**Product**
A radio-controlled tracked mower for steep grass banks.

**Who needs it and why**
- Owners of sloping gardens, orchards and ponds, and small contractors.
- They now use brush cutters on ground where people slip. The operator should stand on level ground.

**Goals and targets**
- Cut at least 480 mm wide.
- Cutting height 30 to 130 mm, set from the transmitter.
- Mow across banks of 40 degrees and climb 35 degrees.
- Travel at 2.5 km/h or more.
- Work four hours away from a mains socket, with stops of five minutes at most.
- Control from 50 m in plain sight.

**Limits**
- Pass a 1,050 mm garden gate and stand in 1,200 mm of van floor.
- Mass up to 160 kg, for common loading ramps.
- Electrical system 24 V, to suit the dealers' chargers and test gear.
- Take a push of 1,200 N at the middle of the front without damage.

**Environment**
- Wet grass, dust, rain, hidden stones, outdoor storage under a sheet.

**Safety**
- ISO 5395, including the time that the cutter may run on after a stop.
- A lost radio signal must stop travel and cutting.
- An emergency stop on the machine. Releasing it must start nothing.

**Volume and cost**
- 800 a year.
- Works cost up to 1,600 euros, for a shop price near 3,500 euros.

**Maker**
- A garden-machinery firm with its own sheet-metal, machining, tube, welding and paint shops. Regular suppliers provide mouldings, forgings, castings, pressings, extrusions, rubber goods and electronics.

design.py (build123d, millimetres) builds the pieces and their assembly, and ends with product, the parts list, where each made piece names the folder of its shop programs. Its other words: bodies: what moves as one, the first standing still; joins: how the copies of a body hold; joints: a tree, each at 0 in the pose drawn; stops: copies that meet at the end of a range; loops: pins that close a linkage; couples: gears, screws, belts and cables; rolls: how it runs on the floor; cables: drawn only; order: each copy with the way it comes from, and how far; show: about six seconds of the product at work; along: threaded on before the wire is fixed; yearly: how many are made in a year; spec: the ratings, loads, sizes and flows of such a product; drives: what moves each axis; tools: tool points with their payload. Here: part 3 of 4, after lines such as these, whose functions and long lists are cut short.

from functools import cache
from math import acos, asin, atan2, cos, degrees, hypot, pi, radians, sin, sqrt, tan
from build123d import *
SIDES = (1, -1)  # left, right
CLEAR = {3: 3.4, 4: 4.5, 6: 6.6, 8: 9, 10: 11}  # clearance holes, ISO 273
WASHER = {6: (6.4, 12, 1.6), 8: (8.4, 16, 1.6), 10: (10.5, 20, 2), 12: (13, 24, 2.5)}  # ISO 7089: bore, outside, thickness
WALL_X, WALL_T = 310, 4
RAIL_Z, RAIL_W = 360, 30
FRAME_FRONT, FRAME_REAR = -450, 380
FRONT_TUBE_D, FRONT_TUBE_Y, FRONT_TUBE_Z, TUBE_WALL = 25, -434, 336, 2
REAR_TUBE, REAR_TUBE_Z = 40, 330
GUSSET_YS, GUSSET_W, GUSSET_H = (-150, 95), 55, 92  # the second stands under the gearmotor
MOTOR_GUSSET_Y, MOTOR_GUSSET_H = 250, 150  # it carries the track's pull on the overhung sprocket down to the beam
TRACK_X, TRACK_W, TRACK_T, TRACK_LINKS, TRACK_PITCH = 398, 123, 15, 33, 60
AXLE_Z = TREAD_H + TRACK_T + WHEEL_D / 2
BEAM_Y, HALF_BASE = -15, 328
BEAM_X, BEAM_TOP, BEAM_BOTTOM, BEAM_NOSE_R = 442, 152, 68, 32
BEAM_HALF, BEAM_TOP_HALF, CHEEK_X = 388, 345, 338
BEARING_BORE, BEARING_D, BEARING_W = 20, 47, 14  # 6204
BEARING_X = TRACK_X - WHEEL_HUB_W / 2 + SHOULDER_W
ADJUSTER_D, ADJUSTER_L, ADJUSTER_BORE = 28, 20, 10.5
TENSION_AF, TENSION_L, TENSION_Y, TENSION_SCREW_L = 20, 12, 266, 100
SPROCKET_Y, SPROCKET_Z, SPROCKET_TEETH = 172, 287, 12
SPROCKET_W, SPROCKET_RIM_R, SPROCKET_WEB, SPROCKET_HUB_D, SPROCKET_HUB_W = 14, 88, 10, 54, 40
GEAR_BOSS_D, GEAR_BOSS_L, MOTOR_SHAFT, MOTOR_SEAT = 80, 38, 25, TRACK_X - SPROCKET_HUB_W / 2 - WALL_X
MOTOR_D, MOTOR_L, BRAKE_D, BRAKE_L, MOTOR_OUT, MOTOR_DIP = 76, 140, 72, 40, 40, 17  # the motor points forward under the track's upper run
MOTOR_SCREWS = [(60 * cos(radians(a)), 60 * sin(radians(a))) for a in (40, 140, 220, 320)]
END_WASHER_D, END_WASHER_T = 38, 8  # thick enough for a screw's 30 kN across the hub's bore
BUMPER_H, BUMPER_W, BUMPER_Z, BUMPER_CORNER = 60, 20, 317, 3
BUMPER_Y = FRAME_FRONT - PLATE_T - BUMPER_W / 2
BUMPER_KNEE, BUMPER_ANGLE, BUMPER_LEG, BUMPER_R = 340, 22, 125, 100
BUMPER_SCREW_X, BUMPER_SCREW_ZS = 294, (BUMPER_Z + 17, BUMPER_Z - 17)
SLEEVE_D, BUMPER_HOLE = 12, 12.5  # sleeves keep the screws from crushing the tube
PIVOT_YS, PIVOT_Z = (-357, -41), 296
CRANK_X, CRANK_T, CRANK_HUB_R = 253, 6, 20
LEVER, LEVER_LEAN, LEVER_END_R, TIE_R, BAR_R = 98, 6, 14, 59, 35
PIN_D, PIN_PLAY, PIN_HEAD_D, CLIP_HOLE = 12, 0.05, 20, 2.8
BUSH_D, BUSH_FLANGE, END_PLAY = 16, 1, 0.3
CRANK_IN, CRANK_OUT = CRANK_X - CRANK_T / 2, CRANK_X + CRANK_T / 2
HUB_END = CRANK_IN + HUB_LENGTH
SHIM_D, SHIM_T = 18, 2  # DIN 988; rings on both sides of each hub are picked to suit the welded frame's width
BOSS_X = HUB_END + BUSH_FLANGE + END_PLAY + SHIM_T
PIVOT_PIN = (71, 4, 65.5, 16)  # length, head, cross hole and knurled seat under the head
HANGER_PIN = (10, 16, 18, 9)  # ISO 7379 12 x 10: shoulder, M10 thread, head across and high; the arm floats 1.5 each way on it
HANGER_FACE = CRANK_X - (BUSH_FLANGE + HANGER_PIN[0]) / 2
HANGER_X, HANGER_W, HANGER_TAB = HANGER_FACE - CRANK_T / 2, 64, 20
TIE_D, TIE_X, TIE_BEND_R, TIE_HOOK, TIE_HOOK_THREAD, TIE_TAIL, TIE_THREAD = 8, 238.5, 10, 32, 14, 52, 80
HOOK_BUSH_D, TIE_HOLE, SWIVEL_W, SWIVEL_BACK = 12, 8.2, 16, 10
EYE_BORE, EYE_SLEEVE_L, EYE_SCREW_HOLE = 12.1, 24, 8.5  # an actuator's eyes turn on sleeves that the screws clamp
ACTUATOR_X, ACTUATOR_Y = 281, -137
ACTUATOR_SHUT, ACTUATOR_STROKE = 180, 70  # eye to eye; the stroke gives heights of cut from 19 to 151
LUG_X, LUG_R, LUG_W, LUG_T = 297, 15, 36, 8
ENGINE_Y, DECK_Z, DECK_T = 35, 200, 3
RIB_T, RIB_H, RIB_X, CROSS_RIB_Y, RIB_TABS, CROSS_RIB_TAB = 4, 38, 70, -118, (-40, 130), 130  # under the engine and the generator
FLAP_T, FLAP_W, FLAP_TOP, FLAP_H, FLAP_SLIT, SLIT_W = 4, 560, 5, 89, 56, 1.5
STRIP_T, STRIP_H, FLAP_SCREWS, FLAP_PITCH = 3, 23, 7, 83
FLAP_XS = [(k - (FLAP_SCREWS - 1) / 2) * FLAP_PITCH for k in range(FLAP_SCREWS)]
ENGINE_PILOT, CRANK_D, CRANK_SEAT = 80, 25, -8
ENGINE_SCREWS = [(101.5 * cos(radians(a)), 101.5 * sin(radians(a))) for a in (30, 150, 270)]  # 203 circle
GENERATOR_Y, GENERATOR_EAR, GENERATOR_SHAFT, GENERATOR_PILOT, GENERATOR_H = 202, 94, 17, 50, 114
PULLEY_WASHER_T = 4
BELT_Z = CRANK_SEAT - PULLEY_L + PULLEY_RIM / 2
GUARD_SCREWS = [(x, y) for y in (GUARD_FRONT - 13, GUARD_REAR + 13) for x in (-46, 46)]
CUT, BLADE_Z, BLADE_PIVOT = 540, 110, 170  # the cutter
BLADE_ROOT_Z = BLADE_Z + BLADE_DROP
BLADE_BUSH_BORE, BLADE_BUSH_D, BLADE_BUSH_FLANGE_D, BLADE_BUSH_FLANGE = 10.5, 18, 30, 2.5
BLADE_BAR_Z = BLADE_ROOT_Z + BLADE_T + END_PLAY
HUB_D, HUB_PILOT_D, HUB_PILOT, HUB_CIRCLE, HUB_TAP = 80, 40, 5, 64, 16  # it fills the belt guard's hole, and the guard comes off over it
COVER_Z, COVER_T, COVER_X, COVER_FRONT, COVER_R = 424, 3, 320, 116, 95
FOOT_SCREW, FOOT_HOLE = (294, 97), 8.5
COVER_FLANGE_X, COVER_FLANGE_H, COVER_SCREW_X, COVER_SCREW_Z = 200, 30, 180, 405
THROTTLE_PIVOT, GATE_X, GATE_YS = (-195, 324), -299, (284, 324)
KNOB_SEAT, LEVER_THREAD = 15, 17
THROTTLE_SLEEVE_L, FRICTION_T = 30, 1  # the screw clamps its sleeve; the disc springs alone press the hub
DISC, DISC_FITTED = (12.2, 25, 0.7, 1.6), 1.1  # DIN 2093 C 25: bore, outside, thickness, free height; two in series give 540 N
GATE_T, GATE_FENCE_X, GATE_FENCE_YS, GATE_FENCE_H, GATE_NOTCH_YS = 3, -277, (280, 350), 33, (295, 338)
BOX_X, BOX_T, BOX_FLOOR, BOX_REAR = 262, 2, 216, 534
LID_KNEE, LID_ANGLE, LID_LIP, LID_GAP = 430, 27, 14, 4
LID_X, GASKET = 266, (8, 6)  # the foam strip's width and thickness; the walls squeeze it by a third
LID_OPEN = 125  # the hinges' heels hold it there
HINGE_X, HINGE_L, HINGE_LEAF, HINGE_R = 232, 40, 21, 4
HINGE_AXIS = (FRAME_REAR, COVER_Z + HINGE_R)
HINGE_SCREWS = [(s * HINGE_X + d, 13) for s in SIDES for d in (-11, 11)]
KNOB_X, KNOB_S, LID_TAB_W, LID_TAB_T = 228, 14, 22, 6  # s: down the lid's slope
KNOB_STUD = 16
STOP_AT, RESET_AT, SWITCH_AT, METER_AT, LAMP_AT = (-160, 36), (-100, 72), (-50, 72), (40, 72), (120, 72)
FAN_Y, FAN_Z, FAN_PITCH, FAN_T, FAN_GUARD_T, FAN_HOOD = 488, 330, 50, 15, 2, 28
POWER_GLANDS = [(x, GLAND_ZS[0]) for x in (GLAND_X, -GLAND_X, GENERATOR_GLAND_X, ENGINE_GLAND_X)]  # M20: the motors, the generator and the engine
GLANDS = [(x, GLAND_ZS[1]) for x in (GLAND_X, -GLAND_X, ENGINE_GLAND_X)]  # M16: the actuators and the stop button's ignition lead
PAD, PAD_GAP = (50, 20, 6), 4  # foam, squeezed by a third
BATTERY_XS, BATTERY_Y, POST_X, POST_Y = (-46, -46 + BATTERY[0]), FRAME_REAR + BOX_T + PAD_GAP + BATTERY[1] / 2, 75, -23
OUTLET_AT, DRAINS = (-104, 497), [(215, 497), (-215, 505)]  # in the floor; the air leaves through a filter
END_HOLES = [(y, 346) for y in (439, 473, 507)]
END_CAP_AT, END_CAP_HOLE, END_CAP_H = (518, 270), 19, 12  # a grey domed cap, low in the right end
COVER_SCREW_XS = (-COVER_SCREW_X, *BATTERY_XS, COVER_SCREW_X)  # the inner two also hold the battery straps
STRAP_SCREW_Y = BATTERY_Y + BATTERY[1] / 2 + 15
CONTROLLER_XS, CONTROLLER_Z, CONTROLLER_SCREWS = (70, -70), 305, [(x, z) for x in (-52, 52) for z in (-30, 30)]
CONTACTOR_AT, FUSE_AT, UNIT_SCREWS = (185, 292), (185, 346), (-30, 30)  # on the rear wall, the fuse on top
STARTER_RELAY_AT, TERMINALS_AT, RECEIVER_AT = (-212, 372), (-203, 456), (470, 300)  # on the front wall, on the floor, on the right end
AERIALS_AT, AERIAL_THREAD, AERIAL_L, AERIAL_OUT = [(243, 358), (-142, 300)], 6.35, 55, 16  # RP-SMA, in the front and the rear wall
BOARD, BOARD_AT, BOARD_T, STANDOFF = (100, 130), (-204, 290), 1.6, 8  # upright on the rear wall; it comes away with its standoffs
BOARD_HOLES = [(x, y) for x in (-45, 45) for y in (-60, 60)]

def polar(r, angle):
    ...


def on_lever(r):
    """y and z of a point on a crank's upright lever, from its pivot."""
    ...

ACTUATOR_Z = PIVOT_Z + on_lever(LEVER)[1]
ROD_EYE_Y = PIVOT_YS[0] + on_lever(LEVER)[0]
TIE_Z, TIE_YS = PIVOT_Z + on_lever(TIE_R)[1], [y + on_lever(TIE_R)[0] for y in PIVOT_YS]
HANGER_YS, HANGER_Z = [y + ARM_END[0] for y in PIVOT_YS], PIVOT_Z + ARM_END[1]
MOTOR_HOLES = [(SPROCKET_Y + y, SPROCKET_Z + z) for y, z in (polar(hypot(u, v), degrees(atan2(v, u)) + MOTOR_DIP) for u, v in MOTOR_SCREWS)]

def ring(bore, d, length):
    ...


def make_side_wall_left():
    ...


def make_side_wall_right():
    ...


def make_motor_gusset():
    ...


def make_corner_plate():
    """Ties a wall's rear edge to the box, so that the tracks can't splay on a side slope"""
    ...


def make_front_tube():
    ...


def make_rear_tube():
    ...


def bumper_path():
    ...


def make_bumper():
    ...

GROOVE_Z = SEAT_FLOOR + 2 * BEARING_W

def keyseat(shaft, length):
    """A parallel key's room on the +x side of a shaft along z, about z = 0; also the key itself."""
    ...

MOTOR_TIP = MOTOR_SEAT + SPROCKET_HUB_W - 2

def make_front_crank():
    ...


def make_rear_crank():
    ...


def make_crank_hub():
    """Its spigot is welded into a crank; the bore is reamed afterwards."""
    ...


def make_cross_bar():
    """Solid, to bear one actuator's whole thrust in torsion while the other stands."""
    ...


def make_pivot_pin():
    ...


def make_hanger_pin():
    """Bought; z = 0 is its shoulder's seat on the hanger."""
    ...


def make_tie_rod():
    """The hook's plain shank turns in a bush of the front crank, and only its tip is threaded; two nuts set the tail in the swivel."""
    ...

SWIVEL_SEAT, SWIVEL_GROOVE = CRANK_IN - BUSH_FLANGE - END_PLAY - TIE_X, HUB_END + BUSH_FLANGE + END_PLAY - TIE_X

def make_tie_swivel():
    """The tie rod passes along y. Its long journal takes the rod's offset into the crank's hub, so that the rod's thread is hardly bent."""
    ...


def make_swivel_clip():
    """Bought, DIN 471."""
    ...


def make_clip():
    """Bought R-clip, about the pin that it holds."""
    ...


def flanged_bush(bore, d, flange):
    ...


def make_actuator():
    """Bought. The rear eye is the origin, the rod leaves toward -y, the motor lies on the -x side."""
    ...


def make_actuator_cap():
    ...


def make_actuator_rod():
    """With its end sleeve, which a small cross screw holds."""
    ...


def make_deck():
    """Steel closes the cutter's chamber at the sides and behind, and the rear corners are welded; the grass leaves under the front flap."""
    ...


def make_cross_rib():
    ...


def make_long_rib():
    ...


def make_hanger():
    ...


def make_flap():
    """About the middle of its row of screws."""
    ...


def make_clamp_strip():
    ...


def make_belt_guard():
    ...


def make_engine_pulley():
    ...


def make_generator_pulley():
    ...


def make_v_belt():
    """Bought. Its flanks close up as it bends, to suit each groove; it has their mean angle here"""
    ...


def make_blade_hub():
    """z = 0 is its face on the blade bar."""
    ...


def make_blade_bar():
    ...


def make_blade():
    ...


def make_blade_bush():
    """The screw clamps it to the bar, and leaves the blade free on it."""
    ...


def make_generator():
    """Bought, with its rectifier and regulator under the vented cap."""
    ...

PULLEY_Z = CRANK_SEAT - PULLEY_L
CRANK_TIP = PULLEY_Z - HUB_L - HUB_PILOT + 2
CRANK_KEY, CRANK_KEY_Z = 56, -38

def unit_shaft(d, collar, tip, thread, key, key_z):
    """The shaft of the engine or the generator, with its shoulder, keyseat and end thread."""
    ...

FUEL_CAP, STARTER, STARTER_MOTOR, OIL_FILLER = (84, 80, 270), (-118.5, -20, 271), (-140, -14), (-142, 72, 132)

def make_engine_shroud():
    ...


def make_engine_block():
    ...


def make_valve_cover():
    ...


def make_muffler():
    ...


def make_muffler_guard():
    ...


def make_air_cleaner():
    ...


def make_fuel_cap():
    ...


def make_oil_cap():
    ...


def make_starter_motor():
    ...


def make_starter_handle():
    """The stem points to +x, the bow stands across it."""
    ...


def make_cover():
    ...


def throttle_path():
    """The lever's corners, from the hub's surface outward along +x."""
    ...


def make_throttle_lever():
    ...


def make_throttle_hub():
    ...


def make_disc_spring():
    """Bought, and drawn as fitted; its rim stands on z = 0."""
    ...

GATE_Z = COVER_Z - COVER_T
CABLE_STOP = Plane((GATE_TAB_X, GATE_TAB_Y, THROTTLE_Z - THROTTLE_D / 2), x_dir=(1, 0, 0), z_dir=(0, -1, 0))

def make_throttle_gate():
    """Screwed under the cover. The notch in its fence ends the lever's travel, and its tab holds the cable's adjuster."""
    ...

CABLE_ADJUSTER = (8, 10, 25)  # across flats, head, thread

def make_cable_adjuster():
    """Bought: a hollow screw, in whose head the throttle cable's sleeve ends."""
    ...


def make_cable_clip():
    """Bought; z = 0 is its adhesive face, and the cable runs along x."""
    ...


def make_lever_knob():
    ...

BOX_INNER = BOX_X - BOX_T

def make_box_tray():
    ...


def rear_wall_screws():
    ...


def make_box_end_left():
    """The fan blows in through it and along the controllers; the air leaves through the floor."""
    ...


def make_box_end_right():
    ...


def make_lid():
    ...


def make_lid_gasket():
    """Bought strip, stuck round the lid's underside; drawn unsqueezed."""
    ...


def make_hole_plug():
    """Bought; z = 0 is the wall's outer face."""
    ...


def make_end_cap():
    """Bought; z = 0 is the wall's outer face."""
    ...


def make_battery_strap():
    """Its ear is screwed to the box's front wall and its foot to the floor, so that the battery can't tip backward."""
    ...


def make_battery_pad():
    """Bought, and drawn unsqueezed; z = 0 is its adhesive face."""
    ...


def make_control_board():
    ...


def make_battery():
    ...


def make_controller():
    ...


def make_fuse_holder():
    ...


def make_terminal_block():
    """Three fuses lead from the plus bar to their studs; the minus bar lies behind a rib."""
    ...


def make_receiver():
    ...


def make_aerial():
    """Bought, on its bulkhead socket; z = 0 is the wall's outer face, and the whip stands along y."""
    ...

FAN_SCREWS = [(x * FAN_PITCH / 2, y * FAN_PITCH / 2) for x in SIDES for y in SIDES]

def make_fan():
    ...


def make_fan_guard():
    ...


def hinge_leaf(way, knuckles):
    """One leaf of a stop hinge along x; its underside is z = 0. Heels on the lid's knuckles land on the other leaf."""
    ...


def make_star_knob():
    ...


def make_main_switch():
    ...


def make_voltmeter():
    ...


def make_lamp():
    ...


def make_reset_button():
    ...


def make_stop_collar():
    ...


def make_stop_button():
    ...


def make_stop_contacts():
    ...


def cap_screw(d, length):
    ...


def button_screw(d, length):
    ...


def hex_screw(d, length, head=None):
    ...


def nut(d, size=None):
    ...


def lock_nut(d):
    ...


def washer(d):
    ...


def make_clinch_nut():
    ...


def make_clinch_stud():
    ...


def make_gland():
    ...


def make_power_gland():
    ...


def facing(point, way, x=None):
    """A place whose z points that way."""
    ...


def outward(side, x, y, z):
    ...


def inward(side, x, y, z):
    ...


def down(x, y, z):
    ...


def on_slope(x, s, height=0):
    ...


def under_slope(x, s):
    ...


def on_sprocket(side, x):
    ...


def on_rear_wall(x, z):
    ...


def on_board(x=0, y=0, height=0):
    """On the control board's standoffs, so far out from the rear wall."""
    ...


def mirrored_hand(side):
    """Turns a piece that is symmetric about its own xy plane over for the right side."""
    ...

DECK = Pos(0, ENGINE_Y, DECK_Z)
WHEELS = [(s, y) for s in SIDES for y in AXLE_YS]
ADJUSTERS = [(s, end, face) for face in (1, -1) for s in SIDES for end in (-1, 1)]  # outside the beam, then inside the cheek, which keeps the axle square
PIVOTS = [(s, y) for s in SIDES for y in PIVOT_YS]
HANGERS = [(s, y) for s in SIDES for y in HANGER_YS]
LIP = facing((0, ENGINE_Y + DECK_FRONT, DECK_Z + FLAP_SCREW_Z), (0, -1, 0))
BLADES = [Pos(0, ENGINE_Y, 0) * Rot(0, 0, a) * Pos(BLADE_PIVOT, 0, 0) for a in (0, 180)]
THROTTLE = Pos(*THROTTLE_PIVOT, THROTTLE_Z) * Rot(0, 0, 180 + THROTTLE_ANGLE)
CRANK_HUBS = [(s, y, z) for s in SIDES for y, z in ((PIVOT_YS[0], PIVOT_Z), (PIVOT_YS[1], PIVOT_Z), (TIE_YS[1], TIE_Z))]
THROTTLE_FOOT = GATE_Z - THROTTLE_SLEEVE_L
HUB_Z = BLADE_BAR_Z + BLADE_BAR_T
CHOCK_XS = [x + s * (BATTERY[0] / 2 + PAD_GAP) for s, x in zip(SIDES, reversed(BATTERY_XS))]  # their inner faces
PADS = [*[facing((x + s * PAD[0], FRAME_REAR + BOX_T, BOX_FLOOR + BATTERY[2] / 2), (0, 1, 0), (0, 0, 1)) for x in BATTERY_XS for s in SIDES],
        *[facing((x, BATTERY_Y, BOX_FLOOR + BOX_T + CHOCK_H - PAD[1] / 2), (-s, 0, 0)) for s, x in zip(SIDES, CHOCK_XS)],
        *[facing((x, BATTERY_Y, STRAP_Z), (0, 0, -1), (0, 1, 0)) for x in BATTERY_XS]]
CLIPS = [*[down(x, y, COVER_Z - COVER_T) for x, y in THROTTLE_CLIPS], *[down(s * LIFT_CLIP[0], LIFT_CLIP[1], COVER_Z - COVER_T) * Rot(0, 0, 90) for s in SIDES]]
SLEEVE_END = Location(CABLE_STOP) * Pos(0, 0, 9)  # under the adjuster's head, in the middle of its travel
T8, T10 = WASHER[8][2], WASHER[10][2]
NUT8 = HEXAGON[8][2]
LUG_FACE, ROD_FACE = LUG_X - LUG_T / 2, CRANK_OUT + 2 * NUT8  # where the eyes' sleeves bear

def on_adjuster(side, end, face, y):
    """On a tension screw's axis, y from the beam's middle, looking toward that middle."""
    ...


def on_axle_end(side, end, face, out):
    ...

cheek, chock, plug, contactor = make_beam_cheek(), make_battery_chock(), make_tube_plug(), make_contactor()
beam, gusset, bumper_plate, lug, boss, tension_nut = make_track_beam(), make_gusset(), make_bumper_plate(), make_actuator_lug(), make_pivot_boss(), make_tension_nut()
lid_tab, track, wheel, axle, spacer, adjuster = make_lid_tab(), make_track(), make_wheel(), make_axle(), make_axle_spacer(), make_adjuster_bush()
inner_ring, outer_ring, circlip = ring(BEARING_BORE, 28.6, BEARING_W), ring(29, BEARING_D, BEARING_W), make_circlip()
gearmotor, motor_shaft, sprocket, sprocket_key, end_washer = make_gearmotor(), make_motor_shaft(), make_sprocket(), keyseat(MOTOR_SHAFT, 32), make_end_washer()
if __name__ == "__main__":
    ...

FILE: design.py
    front_crank, rear_crank, bush, pivot_pin, hanger_pin, clip = make_front_crank(), make_rear_crank(), flanged_bush(PIN_D, BUSH_D, 22), make_pivot_pin(), make_hanger_pin(), make_clip()
    crank_hub, hook_bush, swivel_clip, eye_sleeve = make_crank_hub(), flanged_bush(TIE_D + 0.1, HOOK_BUSH_D, 16), make_swivel_clip(), ring(8.4, SLEEVE_D, EYE_SLEEVE_L)
    tie_rod, swivel, actuator, actuator_cap, actuator_rod = make_tie_rod(), make_tie_swivel(), make_actuator(), make_actuator_cap(), make_actuator_rod()
    hanger, long_rib, blade, blade_bush = make_hanger(), make_long_rib(), make_blade(), make_blade_bush()
    battery, strap, controller, gland, knob = make_battery(), make_battery_strap(), make_controller(), make_gland(), make_star_knob()
    fixed_leaf, moving_leaf = hinge_leaf(-1, ((-20, -12.1), (-3.9, 3.9), (12.1, 20))), hinge_leaf(1, ((-11.9, -4.1), (4.1, 11.9)))
    standoff, sleeve, shim, disc_spring = nut(3, (5.5, STANDOFF)), ring(8.4, SLEEVE_D, BUMPER_W), ring(PIN_D + 0.1, SHIM_D, SHIM_T), make_disc_spring()
    aerial, power_gland, hole_plug, fan_guard, lid_spacer = make_aerial(), make_power_gland(), make_hole_plug(), make_fan_guard(), ring(6.4, 16, LID_GAP)
    motor_gusset, corner_plate, battery_pad, cable_clip, clinch_nut, clinch_stud = make_motor_gusset(), make_corner_plate(), make_battery_pad(), make_cable_clip(), make_clinch_nut(), make_clinch_stud()
    knee, tip = throttle_path()[-2:]
    assembly = Compound(children=[
        Pos() * make_side_wall_left(),  # Side wall left-1
        Pos() * make_side_wall_right(),  # Side wall right-1
        Pos(0, FRONT_TUBE_Y, FRONT_TUBE_Z) * make_front_tube(),  # Front tube-1
        Pos(0, FRAME_REAR - REAR_TUBE / 2, REAR_TUBE_Z) * make_rear_tube(),  # Rear tube-1
        *[Pos(0, BEAM_Y, 0) * Rot(0, 0, 90 - 90 * s) * beam for s in SIDES],  # Track beam
        *[Pos(s * (CHEEK_X - WALL_T / 2), BEAM_Y, 0) * cheek for s in SIDES],  # Beam cheek
        *[facing((s * WALL_X, y, BEAM_TOP), (0, -s, 0), (s, 0, 0)) * gusset for s in SIDES for y in GUSSET_YS],  # Gusset
        *[facing((s * WALL_X, MOTOR_GUSSET_Y, BEAM_TOP), (0, -s, 0), (s, 0, 0)) * motor_gusset for s in SIDES],  # Motor gusset
        *[Pos(0, FRAME_REAR + WALL_T / 2, 0) * Rot(0, 0, 90 - 90 * s) * corner_plate for s in SIDES],  # Corner plate
        *[facing((s * BUMPER_SCREW_X, FRAME_FRONT, 0), (0, -1, 0)) * bumper_plate for s in SIDES],  # Bumper plate
        *[facing((s * LUG_X, ACTUATOR_Y, ACTUATOR_Z), (1, 0, 0)) * lug for s in SIDES],  # Actuator lug
        *[outward(s, BOSS_X, y, PIVOT_Z) * boss for s, y in PIVOTS],  # Pivot boss
        *[on_adjuster(*place, TENSION_Y + TENSION_L) * tension_nut for place in ADJUSTERS],  # Tension nut
        Pos() * make_box_tray(),  # Box tray-1
        Pos(BOX_X - BOX_T / 2, 0, 0) * make_box_end_left(),  # Box end left-1
        Pos(BOX_T / 2 - BOX_X, 0, 0) * make_box_end_right(),  # Box end right-1
        *[on_slope(s * KNOB_X, KNOB_S, -BOX_T - LID_GAP) * Rot(0, 0, 90 - 90 * s) * lid_tab for s in SIDES],  # Lid tab
        *[Pos(x + s * WALL_T / 2, BATTERY_Y, BOX_FLOOR + BOX_T) * chock for s, x in zip(SIDES, CHOCK_XS)],  # Battery chock
        Pos(0, BUMPER_Y, BUMPER_Z) * make_bumper(),  # Bumper-1
        *[Pos(0, BUMPER_Y, BUMPER_Z) * facing(end, (*polar(1, 90 - s * (90 - BUMPER_ANGLE)), 0), (0, 0, 1)) * plug for s, end in zip(SIDES, bumper_path()[::-3])],  # Bumper plug
        *[facing((s * BUMPER_SCREW_X, BUMPER_Y + BUMPER_W / 2, z), (0, -1, 0)) * sleeve for s in SIDES for z in BUMPER_SCREW_ZS],  # Bumper sleeve
        *[facing((s * BUMPER_SCREW_X, BUMPER_Y - BUMPER_W / 2, z), (0, -1, 0)) * washer(8) for s in SIDES for z in BUMPER_SCREW_ZS],  # Bumper washer
        *[facing((s * BUMPER_SCREW_X, BUMPER_Y - BUMPER_W / 2 - T8, z), (0, -1, 0)) * cap_screw(8, 30) for s in SIDES for z in BUMPER_SCREW_ZS],  # Bumper screw

        *[Pos(s * TRACK_X, 0, 0) * track for s in SIDES],  # Track
        *[outward(s, TRACK_X, y, AXLE_Z) * wheel for s, y in WHEELS],  # Wheel
        *[outward(s, BEARING_X + k * BEARING_W, y, AXLE_Z) * inner_ring for s, y in WHEELS for k in (0, 1)],  # Bearing inner ring
        *[outward(s, BEARING_X + k * BEARING_W, y, AXLE_Z) * outer_ring for s, y in WHEELS for k in (0, 1)],  # Bearing outer ring
        *[outward(s, TRACK_X + GROOVE_Z + 0.05, y, AXLE_Z) * circlip for s, y in WHEELS],  # Circlip
        *[outward(s, CHEEK_X, y, AXLE_Z) * axle for s, y in WHEELS],  # Axle
        *[outward(s, BEARING_X + 2 * BEARING_W, y, AXLE_Z) * spacer for s, y in WHEELS],  # Axle spacer
        *[inward(s, CHEEK_X - WALL_T, BEAM_Y, AXLE_Z) * washer(10) for s in SIDES],  # Axle washer
        *[inward(s, CHEEK_X - WALL_T - T10, BEAM_Y, AXLE_Z) * cap_screw(10, 25) for s in SIDES],  # Axle screw
        *[outward(s, BEAM_X, BEAM_Y, AXLE_Z) * washer(10) for s in SIDES],  # Roller washer
        *[outward(s, BEAM_X + T10, BEAM_Y, AXLE_Z) * cap_screw(10, 25) for s in SIDES],  # Roller screw
        *[on_axle_end(*place, 0) * adjuster for place in ADJUSTERS],  # Adjuster bush
        *[on_axle_end(*place, ADJUSTER_L) * cap_screw(10, 45) for place in ADJUSTERS],  # Adjuster screw
        *[on_adjuster(*place, HALF_BASE - ADJUSTER_D / 2 - TENSION_SCREW_L) * cap_screw(10, TENSION_SCREW_L) for place in ADJUSTERS],  # Tension screw
        *[on_adjuster(*place, TENSION_Y) * nut(10) for place in ADJUSTERS],  # Tension lock nut
        *[facing((s * WALL_X, SPROCKET_Y, SPROCKET_Z), (s, 0, 0), (0, *polar(-1, MOTOR_DIP))) * gearmotor for s in SIDES],  # Gearmotor
        *[inward(s, WALL_X - WALL_T, y, z) * cap_screw(8, 16) for s in SIDES for y, z in MOTOR_HOLES],  # Motor screw
        *[on_sprocket(s, WALL_X) * motor_shaft for s in SIDES],  # Gearmotor shaft
        *[on_sprocket(s, WALL_X + MOTOR_SEAT + 19) * sprocket_key for s in SIDES],  # Sprocket key
        *[on_sprocket(s, TRACK_X) * sprocket for s in SIDES],  # Sprocket
        *[on_sprocket(s, TRACK_X + SPROCKET_HUB_W / 2) * end_washer for s in SIDES],  # End washer
        *[on_sprocket(s, TRACK_X + SPROCKET_HUB_W / 2 + END_WASHER_T) * hex_screw(10, 30) for s in SIDES],  # Sprocket screw

        *[Pos(s * CRANK_X, PIVOT_YS[0], PIVOT_Z) * front_crank for s in SIDES],  # Front crank
        outward(1, 0, PIVOT_YS[0] + on_lever(BAR_R)[0], PIVOT_Z + on_lever(BAR_R)[1]) * make_cross_bar(),  # Cross bar-1
        *[Pos(s * CRANK_X, PIVOT_YS[1], PIVOT_Z) * rear_crank for s in SIDES],  # Rear crank
        *[outward(s, CRANK_IN, y, z) * crank_hub for s, y, z in CRANK_HUBS],  # Crank hub
        *[place * bush for s, y, z in CRANK_HUBS for place in (inward(s, CRANK_IN, y, z), outward(s, HUB_END, y, z))],  # Pivot bush
        *[inward(s, CRANK_IN, TIE_YS[0], TIE_Z) * hook_bush for s in SIDES],  # Hook bush
        *[inward(s, CRANK_IN, y, HANGER_Z) * bush for s, y in HANGERS],  # Hanger bush
        *[outward(s, WALL_X, y, PIVOT_Z) * pivot_pin for s, y in PIVOTS],  # Pivot pin
        *[inward(s, BOSS_X, y, PIVOT_Z) * shim for s, y in PIVOTS],  # Pivot shim
        *[inward(s, CRANK_IN - BUSH_FLANGE - END_PLAY, y, PIVOT_Z) * washer(12) for s, y in PIVOTS],  # Pivot washer
        *[outward(s, WALL_X - PIVOT_PIN[2], y, PIVOT_Z) * clip for s, y in PIVOTS],  # Pivot clip
        *[outward(s, HANGER_FACE, y, HANGER_Z) * hanger_pin for s, y in HANGERS],  # Hanger pin
        *[inward(s, HANGER_FACE - CRANK_T, y, HANGER_Z) * nut(10, (16, 5)) for s, y in HANGERS],  # Hanger nut
        *[Pos(s * TIE_X, TIE_YS[0], TIE_Z) * mirrored_hand(s) * tie_rod for s in SIDES],  # Tie rod
        *[outward(s, TIE_X, TIE_YS[1], TIE_Z) * Rot(0, 0, 90) * swivel for s in SIDES],  # Tie swivel
        *[outward(s, TIE_X + SWIVEL_GROOVE + 0.05, TIE_YS[1], TIE_Z) * swivel_clip for s in SIDES],  # Swivel clip
        *[facing((s * TIE_X, TIE_YS[1] + way * SWIVEL_W / 2, TIE_Z), (0, way, 0)) * nut(8) for s in SIDES for way in (-1, 1)],  # Tie nut
        *[outward(s, CRANK_OUT + END_PLAY, TIE_YS[0], TIE_Z) * washer(8) for s in SIDES],  # Tie washer
        *[outward(s, CRANK_OUT + END_PLAY + T8, TIE_YS[0], TIE_Z) * lock_nut(8) for s in SIDES],  # Tie lock nut
        *[Pos(s * ACTUATOR_X, ACTUATOR_Y, ACTUATOR_Z) * mirrored_hand(s) * actuator for s in SIDES],  # Actuator
        *[Pos(s * ACTUATOR_X, ACTUATOR_Y, ACTUATOR_Z) * actuator_cap for s in SIDES],  # Actuator cap
        *[Pos(s * ACTUATOR_X, ACTUATOR_Y, ACTUATOR_Z) * actuator_rod for s in SIDES],  # Actuator rod

        *[outward(s, LUG_X + LUG_T / 2, ACTUATOR_Y, ACTUATOR_Z) * washer(8) for s in SIDES],  # Lug washer
        *[outward(s, LUG_X + LUG_T / 2 + T8, ACTUATOR_Y, ACTUATOR_Z) * cap_screw(8, 50) for s in SIDES],  # Lug screw
        *[place * eye_sleeve for s in SIDES for place in (inward(s, LUG_FACE, ACTUATOR_Y, ACTUATOR_Z), outward(s, ROD_FACE, ROD_EYE_Y, ACTUATOR_Z))],  # Eye sleeve
        *[place * Pos(0, 0, EYE_SLEEVE_L) * washer(8) for s in SIDES for place in (inward(s, LUG_FACE, ACTUATOR_Y, ACTUATOR_Z), outward(s, ROD_FACE, ROD_EYE_Y, ACTUATOR_Z))],  # Eye washer
        *[inward(s, LUG_FACE - EYE_SLEEVE_L - T8, ACTUATOR_Y, ACTUATOR_Z) * lock_nut(8) for s in SIDES],  # Lug lock nut
        *[outward(s, ROD_FACE + EYE_SLEEVE_L + T8, ROD_EYE_Y, ACTUATOR_Z) * cap_screw(8, 60) for s in SIDES],  # Rod screw
        *[outward(s, CRANK_OUT + k * NUT8, ROD_EYE_Y, ACTUATOR_Z) * nut(8) for s in SIDES for k in (0, 1)],  # Rod nut
        *[inward(s, CRANK_IN, ROD_EYE_Y, ACTUATOR_Z) * lock_nut(8) for s in SIDES],  # Rod lock nut

        DECK * make_deck(),  # Deck-1
        *[facing((s * HANGER_X, y, HANGER_Z), (1, 0, 0)) * hanger for s, y in HANGERS],  # Hanger
        DECK * facing((0, CROSS_RIB_Y, 0), (0, -1, 0)) * make_cross_rib(),  # Cross rib-1
        *[DECK * outward(1, s * RIB_X, 0, 0) * long_rib for s in SIDES],  # Long rib
        LIP * make_flap(),  # Flap-1
        LIP * Pos(0, 0, FLAP_T) * make_clamp_strip(),  # Clamp strip-1
        *[LIP * Pos(x, 0, FLAP_T + STRIP_T) * button_screw(6, 20) for x in FLAP_XS],  # Flap screw
        *[LIP * down(x, 0, -DECK_T) * lock_nut(6) for x in FLAP_XS],  # Flap nut
        DECK * make_engine_block(),  # Engine block-1
        DECK * make_engine_shroud(),  # Engine shroud-1
        DECK * make_valve_cover(),  # Valve cover-1
        DECK * make_muffler(),  # Muffler-1
        DECK * make_muffler_guard(),  # Muffler guard-1
        DECK * make_air_cleaner(),  # Air cleaner-1
        DECK * Pos(*FUEL_CAP) * make_fuel_cap(),  # Fuel cap-1
        DECK * Pos(*STARTER) * Rot(-16, 20, 0) * make_starter_handle(),  # Starter handle-1
        DECK * Pos(*STARTER_MOTOR, 0) * make_starter_motor(),  # Starter motor-1
        DECK * Pos(*OIL_FILLER) * make_oil_cap(),  # Oil cap-1
        DECK * unit_shaft(CRANK_D, 32, CRANK_TIP, 9.525, CRANK_KEY, CRANK_KEY_Z),  # Crankshaft-1
        *[DECK * down(x, y, -DECK_T) * hex_screw(8, 20) for x, y in ENGINE_SCREWS],  # Engine screw
        DECK * Pos(0, 0, CRANK_KEY_Z) * keyseat(CRANK_D, CRANK_KEY),  # Crank key-1
        DECK * Pos(0, 0, PULLEY_Z) * make_engine_pulley(),  # Engine pulley-1
        DECK * Pos(0, GENERATOR_Y, 0) * make_generator(),  # Generator-1
        DECK * Pos(0, GENERATOR_Y, 0) * unit_shaft(GENERATOR_SHAFT, 22, PULLEY_Z + 1, 8, 16, -19),  # Generator shaft-1
        *[DECK * down(s * GENERATOR_EAR, GENERATOR_Y, -DECK_T) * washer(8) for s in SIDES],  # Generator washer
        *[DECK * down(s * GENERATOR_EAR, GENERATOR_Y, -DECK_T - T8) * hex_screw(8, 20) for s in SIDES],  # Generator screw
        DECK * Pos(0, GENERATOR_Y, -19) * keyseat(GENERATOR_SHAFT, 16),  # Generator key-1
        DECK * Pos(0, GENERATOR_Y, PULLEY_Z) * make_generator_pulley(),  # Generator pulley-1
        DECK * down(0, GENERATOR_Y, PULLEY_Z) * ring(8.4, 23, PULLEY_WASHER_T),  # Pulley washer-1
        DECK * down(0, GENERATOR_Y, PULLEY_Z - PULLEY_WASHER_T) * hex_screw(8, 20),  # Pulley screw-1
        DECK * Pos(0, 0, BELT_Z) * make_v_belt(),  # V belt-1
        DECK * make_belt_guard(),  # Belt guard-1
        *[DECK * down(x, y, 0) * clinch_stud for x, y in GUARD_SCREWS],  # Guard stud
        *[DECK * down(x, y, -DECK_T - BOX_T) * lock_nut(6) for x, y in GUARD_SCREWS],  # Guard nut
        Pos(0, ENGINE_Y, HUB_Z) * make_blade_hub(),  # Blade hub-1
        down(0, ENGINE_Y, HUB_Z - HUB_PILOT) * end_washer,  # End washer
        down(0, ENGINE_Y, HUB_Z - HUB_PILOT - END_WASHER_T) * hex_screw(9.525, 31.75, (14.3, 6)),  # Centre bolt-1
        Pos(0, ENGINE_Y, BLADE_BAR_Z) * make_blade_bar(),  # Blade bar-1
        *[Pos(0, ENGINE_Y, 0) * down(*polar(HUB_CIRCLE / 2, a), BLADE_BAR_Z) * hex_screw(8, 20) for a in range(0, 360, 90)],  # Bar screw
        *[place * Pos(0, 0, BLADE_Z) * blade for place in BLADES],  # Blade
        *[place * Pos(0, 0, BLADE_ROOT_Z - END_PLAY) * blade_bush for place in BLADES],  # Blade bush
        *[place * down(0, 0, BLADE_ROOT_Z - END_PLAY - BLADE_BUSH_FLANGE) * hex_screw(10, 30) for place in BLADES],  # Blade screw
        *[place * Pos(0, 0, HUB_Z) * lock_nut(10) for place in BLADES],  # Blade nut

        Pos() * make_cover(),  # Cover-1
        *[Pos(s * FOOT_SCREW[0], FOOT_SCREW[1], RAIL_Z + COVER_T) * washer(8) for s in SIDES],  # Foot washer
        *[Pos(s * FOOT_SCREW[0], FOOT_SCREW[1], RAIL_Z + COVER_T + T8) * cap_screw(8, 20) for s in SIDES],  # Foot screw
        *[down(s * FOOT_SCREW[0], FOOT_SCREW[1], RAIL_Z - WALL_T) * lock_nut(8) for s in SIDES],  # Foot nut
        *[facing((x, FRAME_REAR + (2 if x in BATTERY_XS else 1) * BOX_T, COVER_SCREW_Z), (0, 1, 0)) * button_screw(6, 12) for x in COVER_SCREW_XS],  # Cover screw
        *[facing((x, FRAME_REAR - COVER_T, COVER_SCREW_Z), (0, -1, 0)) * clinch_nut for x in COVER_SCREW_XS],  # Cover nut
        *[place * cable_clip for place in CLIPS],  # Cable clip
        THROTTLE * make_throttle_lever(),  # Throttle lever-1
        Pos(*THROTTLE_PIVOT, THROTTLE_FOOT + 2 * DISC_FITTED) * make_throttle_hub(),  # Throttle hub-1
        THROTTLE * facing(tip - (tip - knee).normalized() * KNOB_SEAT, tuple(tip - knee)) * make_lever_knob(),  # Lever knob-1
        down(*THROTTLE_PIVOT, GATE_Z) * ring(*WASHER[12][:2], FRICTION_T),  # Friction washer-1
        *[place * disc_spring for place in (down(*THROTTLE_PIVOT, THROTTLE_FOOT + 2 * DISC_FITTED), Pos(*THROTTLE_PIVOT, THROTTLE_FOOT))],  # Disc spring
        down(*THROTTLE_PIVOT, GATE_Z) * ring(8.4, SLEEVE_D, THROTTLE_SLEEVE_L),  # Throttle sleeve-1
        down(*THROTTLE_PIVOT, THROTTLE_FOOT) * ring(8.4, 30, 1.5),  # Throttle washer-1
        Pos(*THROTTLE_PIVOT, COVER_Z) * cap_screw(8, 50),  # Throttle screw-1
        *[Pos(GATE_X, y, COVER_Z) * cap_screw(8, 16) for y in GATE_YS],  # Gate screw
        down(*THROTTLE_PIVOT, THROTTLE_FOOT - 1.5) * lock_nut(8),  # Throttle nut
        *[down(GATE_X, y, GATE_Z - GATE_T) * lock_nut(8) for y in GATE_YS],  # Throttle nut
        Pos() * make_throttle_gate(),  # Throttle gate-1
        SLEEVE_END * make_cable_adjuster(),  # Cable adjuster-1
        *[Location(CABLE_STOP) * Pos(0, 0, z) * nut(6, (10, 3)) for z in (0, -GATE_T - 3)],  # Adjuster nut

        Pos() * make_lid(),  # Lid-1
        Pos() * make_lid_gasket(),  # Lid gasket-1
        *[under_slope(s * KNOB_X, KNOB_S) * lid_spacer for s in SIDES],  # Lid spacer
        *[Pos(s * HINGE_X, HINGE_AXIS[0], COVER_Z) * fixed_leaf for s in SIDES],  # Hinge leaf fixed
        *[Pos(s * HINGE_X, HINGE_AXIS[0], COVER_Z) * moving_leaf for s in SIDES],  # Hinge leaf moving
        *[Pos(x, HINGE_AXIS[0] + way * y, COVER_Z + 2) * button_screw(4, 12) for way in (-1, 1) for x, y in HINGE_SCREWS],  # Hinge screw
        *[down(x, HINGE_AXIS[0] + way * y, COVER_Z - t) * lock_nut(4) for way, t in ((-1, COVER_T), (1, BOX_T)) for x, y in HINGE_SCREWS],  # Hinge nut
        *[on_slope(s * KNOB_X, KNOB_S) * knob for s in SIDES],  # Star knob
        on_slope(*STOP_AT) * make_stop_collar(),  # Stop button collar-1
        on_slope(*STOP_AT) * make_stop_button(),  # Stop button-1
        under_slope(*STOP_AT) * make_stop_contacts(),  # Stop contacts-1
        on_slope(*SWITCH_AT) * make_main_switch(),  # Main switch-1
        on_slope(*METER_AT) * make_voltmeter(),  # Voltmeter-1
        on_slope(*LAMP_AT) * make_lamp(),  # Generator lamp-1
        on_slope(*RESET_AT) * make_reset_button(),  # Reset button-1
        *[under_slope(*at) * nut(16, (22, 5)) for at in (LAMP_AT, RESET_AT)],  # Lamp nut
        *[Pos(x, BATTERY_Y, BOX_FLOOR + BOX_T) * battery for x in BATTERY_XS],  # Battery
        *[Pos(x, 0, 0) * strap for x in BATTERY_XS],  # Battery strap
        *[place * battery_pad for place in PADS],  # Battery pad
        *[down(x, STRAP_SCREW_Y, BOX_FLOOR) * cap_screw(6, 16) for x in BATTERY_XS],  # Strap screw
        *[Pos(x, STRAP_SCREW_Y, BOX_FLOOR + 2 * BOX_T) * lock_nut(6) for x in BATTERY_XS],  # Strap nut
        *[on_rear_wall(x, CONTROLLER_Z) * controller for x in CONTROLLER_XS],  # Track controller
        on_rear_wall(*CONTACTOR_AT) * contactor,  # Contactor-1
        facing((STARTER_RELAY_AT[0], FRAME_REAR + BOX_T, STARTER_RELAY_AT[1]), (0, 1, 0)) * contactor,  # Contactor-2
        Pos(*TERMINALS_AT, BOX_FLOOR + BOX_T) * make_terminal_block(),  # Terminal block-1
        on_rear_wall(*FUSE_AT) * make_fuse_holder(),  # Fuse holder-1
        inward(-1, BOX_INNER, *RECEIVER_AT) * make_receiver(),  # Receiver-1
        *[facing((x, y, z), (0, way, 0), (-way, 0, 0)) * aerial for (x, z), y, way in zip(AERIALS_AT, (FRAME_REAR, BOX_REAR), (-1, 1))],  # Aerial
        *[facing((x, y - way * BOX_T, z), (0, -way, 0)) * nut(AERIAL_THREAD, (8, 2)) for (x, z), y, way in zip(AERIALS_AT, (FRAME_REAR, BOX_REAR), (-1, 1))],  # Aerial nut
        *[facing((x, BOX_REAR, z), (0, 1, 0)) * button_screw(4, 8) for x, z in rear_wall_screws()],  # Unit screw
        *[facing((STARTER_RELAY_AT[0] + u, FRAME_REAR, STARTER_RELAY_AT[1]), (0, -1, 0)) * button_screw(4, 8) for u in UNIT_SCREWS],  # Unit screw
        *[down(TERMINALS_AT[0] + u, TERMINALS_AT[1], BOX_FLOOR) * button_screw(4, 8) for u in UNIT_SCREWS],  # Unit screw
        on_board(height=STANDOFF) * make_control_board(),  # Control board-1
        *[on_board(*at) * standoff for at in BOARD_HOLES],  # Standoff
        *[on_board(*at, STANDOFF + BOARD_T) * cap_screw(3, 5) for at in BOARD_HOLES],  # Board screw
        *[on_board() * down(*at, -BOX_T) * cap_screw(3, 6) for at in BOARD_HOLES],  # Standoff screw
        *[outward(-1, BOX_X, y, z) * hole_plug for y, z in END_HOLES],  # Hole plug
        outward(-1, BOX_X, *END_CAP_AT) * make_end_cap(),  # End cap-1
        inward(1, BOX_INNER, FAN_Y, FAN_Z) * make_fan(),  # Fan-1
        *[place * fan_guard for place in (outward(1, BOX_X, FAN_Y, FAN_Z), down(*OUTLET_AT, BOX_FLOOR))],  # Fan guard
        *[outward(1, BOX_X + FAN_GUARD_T, FAN_Y + y, FAN_Z + z) * button_screw(4, 25) for y, z in FAN_SCREWS],  # Fan screw
        *[inward(1, BOX_INNER - FAN_T, FAN_Y + y, FAN_Z + z) * lock_nut(4) for y, z in FAN_SCREWS],  # Fan nut
        *[down(OUTLET_AT[0] + x, OUTLET_AT[1] + y, BOX_FLOOR - FAN_GUARD_T) * button_screw(4, 12) for x, y in FAN_SCREWS],  # Outlet screw
        *[Pos(OUTLET_AT[0] + x, OUTLET_AT[1] + y, BOX_FLOOR + BOX_T) * lock_nut(4) for x, y in FAN_SCREWS],  # Outlet nut
        *[facing((x, FRAME_REAR, z), (0, -1, 0)) * power_gland for x, z in POWER_GLANDS],  # Power gland
        *[facing((x, FRAME_REAR + BOX_T, z), (0, 1, 0)) * nut(20, (26, 6)) for x, z in POWER_GLANDS],  # Power gland nut
        *[facing((x, FRAME_REAR, z), (0, -1, 0)) * gland for x, z in GLANDS],  # Gland
        *[facing((x, FRAME_REAR + BOX_T, z), (0, 1, 0)) * nut(16, (22, 5)) for x, z in GLANDS],  # Gland nut
    ])


# ---------------------------------------------------------------- product

def each(name, *numbers):
    return [f"{name}-{n}" for n in numbers]


def first(name, count):
    return each(name, *range(1, count + 1))


def made(name, finish, material="mild steel S235", **more):
    return {name: {"folder": name.lower().replace(" ", "_"), "material": material, "finish": finish, **more}}


def bought(names, what, finish=None, **more):
    return {name: {"bought": what, **({"finish": finish} if finish else {}), **more} for name in names.split(", ")}


def thread(male, d, pitch, start, end):
    return {"male": male, "d": d, "pitch": pitch, "from": list(start), "to": list(end)}


def tapped_feet(screws):
    return [thread(False, 4, 0.7, (x, y, 0), (x, y, 8)) for x, y in screws]


RED, BLACK, ZINC, S355 = "#d21f2b paint", "#17181a paint", "zinc steel", "structural steel S355"
ENGINE = "petrol engine, 190 cc OHV, vertical shaft, 3.3 kW at 2800 rpm, with 24 V starter motor"
GEARMOTOR = "brushless DC motor 24 V 500 W, geared 40:1 at a right angle, with Hall sensors and spring-applied brake 24 V 10 W, IP65"
ACTUATOR = f"linear actuator 24 V 60 W, 750 N, {ACTUATOR_STROKE} stroke, 12 mm eyes, self-locking, with limit switches"
GENERATOR = "generator 28 V 1000 W with rectifier and regulator"
BEARING = "ball bearing 6204-2RS C3, 20 x 47 x 14"
HINGE, STOP = f"stop hinge 40 x 42, opens {LID_OPEN} degrees, stainless", "emergency stop button 22 mm, mushroom head 40, latching, IP65"

PIECES = {
    **made("Side wall left", RED, S355), **made("Side wall right", RED, S355), **made("Front tube", RED), **made("Rear tube", RED), **made("Track beam", RED, S355),
    **made("Beam cheek", RED, S355), **made("Gusset", RED, S355), **made("Motor gusset", RED, S355), **made("Corner plate", RED, S355),
    **made("Bumper plate", RED), **made("Actuator lug", RED), **made("Pivot boss", RED), **made("Tension nut", RED),
    **made("Box tray", RED), **made("Box end left", RED), **made("Box end right", RED),
    **made("Lid tab", RED), **made("Battery chock", RED), **made("Lid", RED), **made("Cover", RED), **made("Bumper", BLACK),
    **made("Wheel", BLACK, "ductile iron"), **made("Sprocket", BLACK, "ductile iron"), **made("Axle", ZINC, "steel C45"),
    **made("Axle spacer", ZINC), **made("Adjuster bush", ZINC, "free-cutting steel 11SMnPb30"), **made("End washer", ZINC, S355),
    **made("Front crank", BLACK, S355), **made("Rear crank", BLACK, S355), **made("Cross bar", BLACK, S355), **made("Crank hub", BLACK, S355),
    **made("Pivot pin", ZINC, "steel C45"), **made("Tie swivel", ZINC, "steel C45"), **made("Tie rod", ZINC, "alloy steel 42CrMo4"),
    **made("Deck", BLACK), **made("Hanger", BLACK), **made("Cross rib", BLACK), **made("Long rib", BLACK),
    **made("Flap", "#2c2c2a rubber", "rubber NR"), **made("Clamp strip", ZINC), **made("Belt guard", BLACK),
    **made("Engine pulley", ZINC, "steel C45"), **made("Generator pulley", ZINC, "steel C45"), **made("Blade hub", ZINC, "steel C45"),
    **made("Blade bar", BLACK, S355), **made("Blade", BLACK, "alloy steel 42CrMo4"), **made("Blade bush", ZINC, "steel C45"),
    **made("Throttle lever", ZINC, S355), **made("Throttle hub", ZINC), **made("Throttle gate", ZINC), **made("Battery strap", ZINC),
    **made("Control board", "green plastic", "FR4"),

    # A bought unit's mass is shared among the pieces of its outside; its works count with the case
    **bought("Track", f"rubber track {TRACK_W} x {TRACK_PITCH} x {TRACK_LINKS} with steel cores", "#3b3b39 rubber", material="rubber", grams=9000),
    **bought("Gearmotor", GEARMOTOR, "#232426 paint", grams=6300, threads=[thread(False, 8, 1.25, (x, y, 0), (x, y, 14)) for x, y in MOTOR_SCREWS]),
    **bought("Gearmotor shaft", GEARMOTOR, "steel", material="steel", grams=300, threads=[thread(False, 10, 1.5, (0, 0, MOTOR_TIP), (0, 0, MOTOR_TIP - 24))]),
    **bought("Actuator", ACTUATOR, "#c9cdd1 paint", material="aluminium", grams=800), **bought("Actuator cap", ACTUATOR, "#2a2b2d plastic", material="PA6", grams=15),
    **bought("Actuator rod", ACTUATOR, "aluminium", material="aluminium", grams=130),
    **bought("Engine block", ENGINE, "#55585b paint", material="aluminium", grams=9300, threads=[thread(False, 8, 1.25, (x, y, 0), (x, y, 24)) for x, y in ENGINE_SCREWS]),
    **bought("Engine shroud", ENGINE, "#33363b plastic", material="PA6", grams=1900), **bought("Valve cover", ENGINE, ZINC, material="steel", grams=120),
    **bought("Muffler", ENGINE, "#a9a79f paint", material="steel", grams=700), **bought("Muffler guard", ENGINE, BLACK, material="steel", grams=250),
    **bought("Air cleaner", ENGINE, "#1f2022 plastic", material="PP", grams=350), **bought("Fuel cap", ENGINE, "#777b7d plastic", material="PA6", grams=40),
    **bought("Starter handle", ENGINE, "#666a68 plastic", material="PA6", grams=40), **bought("Oil cap", ENGINE, "#e2571e plastic", material="PA6", grams=20),
    **bought("Starter motor", ENGINE, BLACK, material="steel", grams=800),
    **bought("Crankshaft", ENGINE, "steel", material="steel", grams=450, threads=[thread(False, 9.525, 1.058, (0, 0, CRANK_TIP), (0, 0, CRANK_TIP + 26))]),
    **bought("Generator", GENERATOR, "aluminium", material="aluminium", grams=3400, threads=[thread(False, 8, 1.25, (s * GENERATOR_EAR, 0, 0), (s * GENERATOR_EAR, 0, 14)) for s in SIDES]),
    **bought("Generator shaft", GENERATOR, "steel", material="steel", grams=115, threads=[thread(False, 8, 1.25, (0, 0, PULLEY_Z + 1), (0, 0, PULLEY_Z + 27))]),
    **bought("V belt", "cogged wedge belt XPZ 662", "black rubber", material="rubber", grams=40),
    **bought("Battery", "sealed lead-acid battery 12 V 20 Ah", "#1d1d1f plastic", material="ABS", grams=6000),
    **bought("Track controller", "brushless motor controller 24 V 50 A with RC pulse input and motor current output", "aluminium", material="aluminium", grams=380, threads=tapped_feet(CONTROLLER_SCREWS)),
    **bought("Contactor", "DC contactor 100 A, coil 24 V 5 W", ZINC, grams=280, threads=tapped_feet([(x, 0) for x in UNIT_SCREWS])),
    **bought("Fuse holder", "fuse holder with bolt-down fuse 100 A 32 V", "black plastic", grams=70, threads=tapped_feet([(x, 0) for x in UNIT_SCREWS])),
    **bought("Terminal block", "power distribution block 150 A with M6 studs: plus bar, three ways with fuses of 10, 40 and 50 A, minus bar", "#8b8f92 plastic", material="PA6", grams=220,
             threads=tapped_feet([(x, 0) for x in UNIT_SCREWS])),
    **bought("Bumper plug", f"ribbed tube plug {BUMPER_H} x {BUMPER_W}", "black plastic", material="LDPE", grams=7),
    **bought("Receiver", "RC receiver 2.4 GHz, 6 channels on one PPM line, two aerial leads, 5 V 0.2 W", "black plastic", material="ABS", grams=15),
    **bought("Aerial", f"elbow aerial 2.4 GHz, {AERIAL_L} long, on a sealed RP-SMA bulkhead socket", "black plastic", material="TPE", grams=10, threads=[thread(True, AERIAL_THREAD, 0.706, (0, 0, 0), (0, 0, -9))]),
    **bought("Aerial nut", "nut 1/4-36 UNS for SMA sockets", "nickel", material="brass", grams=0.5, threads=[thread(False, AERIAL_THREAD, 0.706, (0, 0, 0), (0, 0, 2))]),
    **bought("Lid gasket", "self-adhesive foam strip {} x {}, closed-cell EPDM".format(*GASKET), "black rubber", material="foam", grams=10),
    **bought("Lid spacer", f"self-adhesive spacer ring 6.4 x 16 x {LID_GAP}", "black plastic", material="PA6", grams=1),
    **bought("Hole plug", f"blanking plug for a {CLEAR[6]} hole", "black rubber", material="rubber EPDM", grams=0.3),
    **bought("End cap", f"domed blanking cap for a {END_CAP_HOLE} hole", "#8d9092 rubber", material="rubber EPDM", grams=5),
    **bought("Reset button", "push button 16 mm, 1 NO, 24 V 3 A, IP65", "#2f5fb0 plastic", material="PA6", grams=10, threads=[thread(True, 16, 1.5, (0, 0, 0), (0, 0, -12))]),
    **bought("Power gland", "cable gland M20 x 1.5 for cables of 10 to 14, IP68", "black plastic", material="PA6", grams=12, threads=[thread(True, 20, 1.5, (0, 0, 0), (0, 0, -9))]),
    **bought("Power gland nut", "lock nut M20 x 1.5, polyamide", "black plastic", material="PA6", grams=2, threads=[thread(False, 20, 1.5, (0, 0, 0), (0, 0, 6))]),
    **bought("Fan", "fan 60 x 15, 24 V 2 W", "black plastic", material="PBT-GF30", grams=45),
    **bought("Fan guard", "fan guard 60 with filter hood", "black plastic", material="ABS", grams=15),
    **bought("Stop button collar", STOP, "chrome", grams=40, threads=[thread(True, 22, 1.5, (0, 0, 0), (0, 0, -14))]), **bought("Stop button", STOP, "#e0282c plastic", material="PA6", grams=12),
    **bought("Stop contacts", "contact block for 22 mm buttons, 1 NC + 1 NO, 10 A, insulated for 600 V", "black plastic", material="PA6", grams=30, threads=[thread(False, 22, 1.5, (0, 0, 0), (0, 0, 14))]),
    **bought("Main switch", "snap-in rocker switch 24 V 16 A, with panel seal, IP65", "black plastic", material="PA6", grams=6),
    **bought("Voltmeter", "snap-in panel voltmeter 48 x 29, 24 V 0.3 W, with panel seal, IP65", "black plastic", material="ABS", grams=18),
    **bought("Generator lamp", "pilot lamp 16 mm, LED 24 V 0.3 W, IP65", "#d8641c plastic", material="PC", grams=10, threads=[thread(True, 16, 1.5, (0, 0, 0), (0, 0, -12))]),
    **bought("Gland", "GLAND M16", "black plastic"),
    **bought("Gland nut, Lamp nut", "lock nut M16 x 1.5, polyamide", "black plastic", material="PA6", grams=2, threads=[thread(False, 16, 1.5, (0, 0, 0), (0, 0, 5))]),
    **bought("Hinge leaf fixed, Hinge leaf moving", HINGE, "chrome", material="stainless steel 304", grams=18),
    **bought("Star knob", f"star knob 40 with stud M6 x {KNOB_STUD}", "black plastic", grams=20, threads=[thread(True, 6, 1, (0, 0, 0), (0, 0, -KNOB_STUD))]),
    **bought("Lever knob", "tapered handle 25 x 48 with M10 thread", "#2a2b2e plastic", material="PA6", grams=16, threads=[thread(False, 10, 1.5, (0, 0, 0), (0, 0, LEVER_THREAD + 3))]),
    **bought("Cable adjuster", f"Bowden cable adjuster M6 x {CABLE_ADJUSTER[2]}", ZINC, material="steel", grams=7, threads=[thread(True, 6, 1, (0, 0, 0), (0, 0, -CABLE_ADJUSTER[2]))]),
    **bought("Cable clip", "self-adhesive cable clip 20 x 20 for 5 mm cable", "black plastic", material="PA6", grams=1),
    **bought("Battery pad", "self-adhesive foam pad {} x {} x {}, closed-cell EPDM".format(*PAD), "black rubber", material="foam", grams=1),
    **bought("Bearing inner ring", BEARING, "steel", material="steel", grams=35), **bought("Bearing outer ring", BEARING, "steel", material="steel", grams=70),
    **bought("Circlip", "circlip DIN 472 47 x 1.75", "blackened steel", material="spring steel", grams=7, flexible=True),
    **bought("Pivot bush, Hanger bush", "flanged bush 12 x 16 x 7, sintered bronze", "bronze", material="sintered bronze", grams=6),
    **bought("Pivot clip", "R-clip 2.5 for 12 mm pins", ZINC, material="spring steel", grams=4, flexible=True),
    **bought("Hook bush", "flanged bush 8 x 12 x 7, sintered bronze", "bronze", material="sintered bronze", grams=3),
    **bought("Swivel clip", "circlip DIN 471 12 x 1", "blackened steel", material="spring steel", grams=0.5, flexible=True),
    **bought("Hanger pin", f"shoulder screw ISO 7379 {PIN_D} x {HANGER_PIN[0]}, M10", ZINC, material="steel", grams=34, threads=[thread(True, 10, 1.5, (0, 0, 0), (0, 0, -HANGER_PIN[1]))]),
    **bought("Sprocket key", "parallel key DIN 6885 A 8 x 7 x 32", "steel", material="steel", grams=13),
    **bought("Crank key", f"parallel key DIN 6885 A 8 x 7 x {CRANK_KEY}", "steel", material="steel", grams=24),
    **bought("Generator key", "parallel key DIN 6885 A 5 x 5 x 16", "steel", material="steel", grams=3),
    **bought("Centre bolt", "hexagon bolt 3/8-24 UNF x 1 1/4 in, grade 8", ZINC, material="steel", grams=25, threads=[thread(True, 9.525, 1.058, (0, 0, 0), (0, 0, -31.75))]),
    **bought("Pulley washer", "heavy washer DIN 6340 M8, 8.4 x 23 x 4", ZINC, material="steel", grams=11),
    **bought("Throttle sleeve", f"spacer sleeve 8.4 x {SLEEVE_D} x {THROTTLE_SLEEVE_L}", ZINC, material="steel", grams=14),
    **bought("Eye sleeve", f"spacer sleeve 8.4 x {SLEEVE_D} x {EYE_SLEEVE_L}", ZINC, material="steel", grams=11),
    **bought("Disc spring", "disc spring DIN 2093 C 25, {} x {} x {}, free height {}".format(*DISC), "blackened steel", material="spring steel", grams=2, flexible=True),
    **bought("Bumper sleeve", f"spacer sleeve 8.4 x {SLEEVE_D} x {BUMPER_W}", ZINC, material="steel", grams=9),
    **bought("Friction washer", f"nylon washer 13 x 24 x {FRICTION_T}", "white plastic", material="PA6", grams=0.4),
    **bought("Pivot shim", f"shim ring DIN 988 {PIN_D} x {SHIM_D} x {SHIM_T}", "steel", material="steel", grams=2),
    **bought("Throttle washer", "penny washer 8.4 x 30 x 1.5", ZINC, material="steel", grams=8),
    **bought("Rod screw", "socket cap screw DIN 912 M8 x 60, 8.8, fully threaded", ZINC, material="steel", grams=27, threads=[thread(True, 8, 1.25, (0, 0, 0), (0, 0, -60))]),
    **bought("Tension screw", f"socket cap screw DIN 912 M10 x {TENSION_SCREW_L}, 8.8, fully threaded", ZINC, material="steel", grams=62,
             threads=[thread(True, 10, 1.5, (0, 0, 0), (0, 0, -TENSION_SCREW_L))]),
    **bought("Standoff", f"hexagon spacer M3 x {STANDOFF}, tapped through", "nickel", material="brass", grams=1.4, threads=[thread(False, 3, 0.5, (0, 0, 0), (0, 0, STANDOFF))]),
    **bought("Guard stud", "STUD M6x15"), **bought("Cover nut", "CLINCH M6"),
    **bought("Bumper washer, Lug washer, Eye washer, Tie washer, Generator washer, Foot washer", "ISO7089 M8"), **bought("Axle washer, Roller washer", "ISO7089 M10"), **bought("Pivot washer", "ISO7089 M12"),
    # Screws that have no lock nut and the lever's knob are set in medium threadlocker; the centre bolt in strong
    **bought("Board screw", "ISO4762 M3x5"), **bought("Standoff screw", "ISO4762 M3x6", ZINC),
    **bought("Strap screw", "ISO4762 M6x16", ZINC), **bought("Motor screw, Gate screw", "ISO4762 M8x16", ZINC), **bought("Foot screw", "ISO4762 M8x20", ZINC),
    **bought("Bumper screw", "ISO4762 M8x30", ZINC), **bought("Lug screw, Throttle screw", "ISO4762 M8x50", ZINC),
    **bought("Axle screw, Roller screw", "ISO4762 M10x25", ZINC), **bought("Adjuster screw", "ISO4762 M10x45", ZINC),
    **bought("Unit screw", "ISO7380 M4x8", ZINC), **bought("Hinge screw, Outlet screw", "ISO7380 M4x12", ZINC), **bought("Fan screw", "ISO7380 M4x25", ZINC), **bought("Cover screw", "ISO7380 M6x12", ZINC),
    **bought("Flap screw", "ISO7380 M6x20", "brass"),
    **bought("Engine screw, Generator screw, Pulley screw, Bar screw", "ISO4017 M8x20", ZINC), **bought("Sprocket screw, Blade screw", "ISO4017 M10x30", ZINC),
    **bought("Tie nut, Rod nut", "ISO4032 M8"), **bought("Tension lock nut", "ISO4032 M10"), **bought("Adjuster nut", "ISO4035 M6"), **bought("Hanger nut", "ISO4035 M10"),
    **bought("Hinge nut, Fan nut, Outlet nut", "ISO10511 M4"), **bought("Flap nut, Strap nut, Guard nut", "ISO7040 M6"),
    **bought("Tie lock nut, Lug lock nut, Rod lock nut, Throttle nut, Foot nut", "ISO7040 M8"), **bought("Blade nut", "ISO7040 M10"),
}

X, Y, Z = (1, 0, 0), (0, 1, 0), (0, 0, 1)
HANDS = (("left", 1, 1), ("right", -1, 2))  # name, side, number of the copy
STATIONS = ("front", "middle", "rear")
ENGINE_PARTS = [f"{name}-1" for name in ("Engine block", "Engine shroud", "Valve cover", "Muffler", "Muffler guard", "Air cleaner", "Fuel cap", "Starter handle", "Starter motor", "Oil cap")]

BODIES = {
    "frame": [],
    "front cranks": [*first("Front crank", 2), "Cross bar-1", *each("Crank hub", 1, 4), *each("Pivot bush", 1, 2, 7, 8), *first("Hook bush", 2), *each("Hanger bush", 1, 3),
                     *first("Rod screw", 2), *each("Eye sleeve", 2, 4), *each("Eye washer", 2, 4), *first("Rod nut", 4), *first("Rod lock nut", 2)],
    # The generator is slid in its slots to tension the belt, and clamped; that setting has no joint
    "deck": ["Deck-1", *first("Hanger", 4), *first("Hanger pin", 4), *first("Hanger nut", 4), "Cross rib-1", *first("Long rib", 2), "Flap-1", "Clamp strip-1", *first("Flap screw", FLAP_SCREWS),
             *first("Flap nut", FLAP_SCREWS), *ENGINE_PARTS, *first("Engine screw", 3), "Generator-1", *first("Generator washer", 2), *first("Generator screw", 2), "V belt-1",
             "Belt guard-1", *first("Guard stud", 4), *first("Guard nut", 4)],
    "cutter": ["Crankshaft-1", "Crank key-1", "Engine pulley-1", "Blade hub-1", "End washer-3", "Centre bolt-1", "Blade bar-1", *first("Bar screw", 4), *first("Blade bush", 2),
               *first("Blade screw", 2), *first("Blade nut", 2)],
    "generator rotor": ["Generator shaft-1", "Generator key-1", "Generator pulley-1", "Pulley washer-1", "Pulley screw-1"],
    "throttle lever": ["Throttle lever-1", "Throttle hub-1", "Lever knob-1"],
    # The buttons and the rocker move within their bought units; they have no joints of their own
    "lid": ["Lid-1", "Lid gasket-1", *first("Lid spacer", 2), *first("Hinge leaf moving", 2), *each("Hinge screw", 5, 6, 7, 8), *each("Hinge nut", 5, 6, 7, 8),
            "Stop button collar-1", "Stop button-1", "Stop contacts-1", "Main switch-1", "Voltmeter-1", "Generator lamp-1", "Reset button-1", *first("Lamp nut", 2)],
}


def joint(name, kind, on, moves, at, axis, **more):
    return {"name": name, "type": kind, "on": on, "moves": moves, "at": list(at), "axis": list(axis), **more}
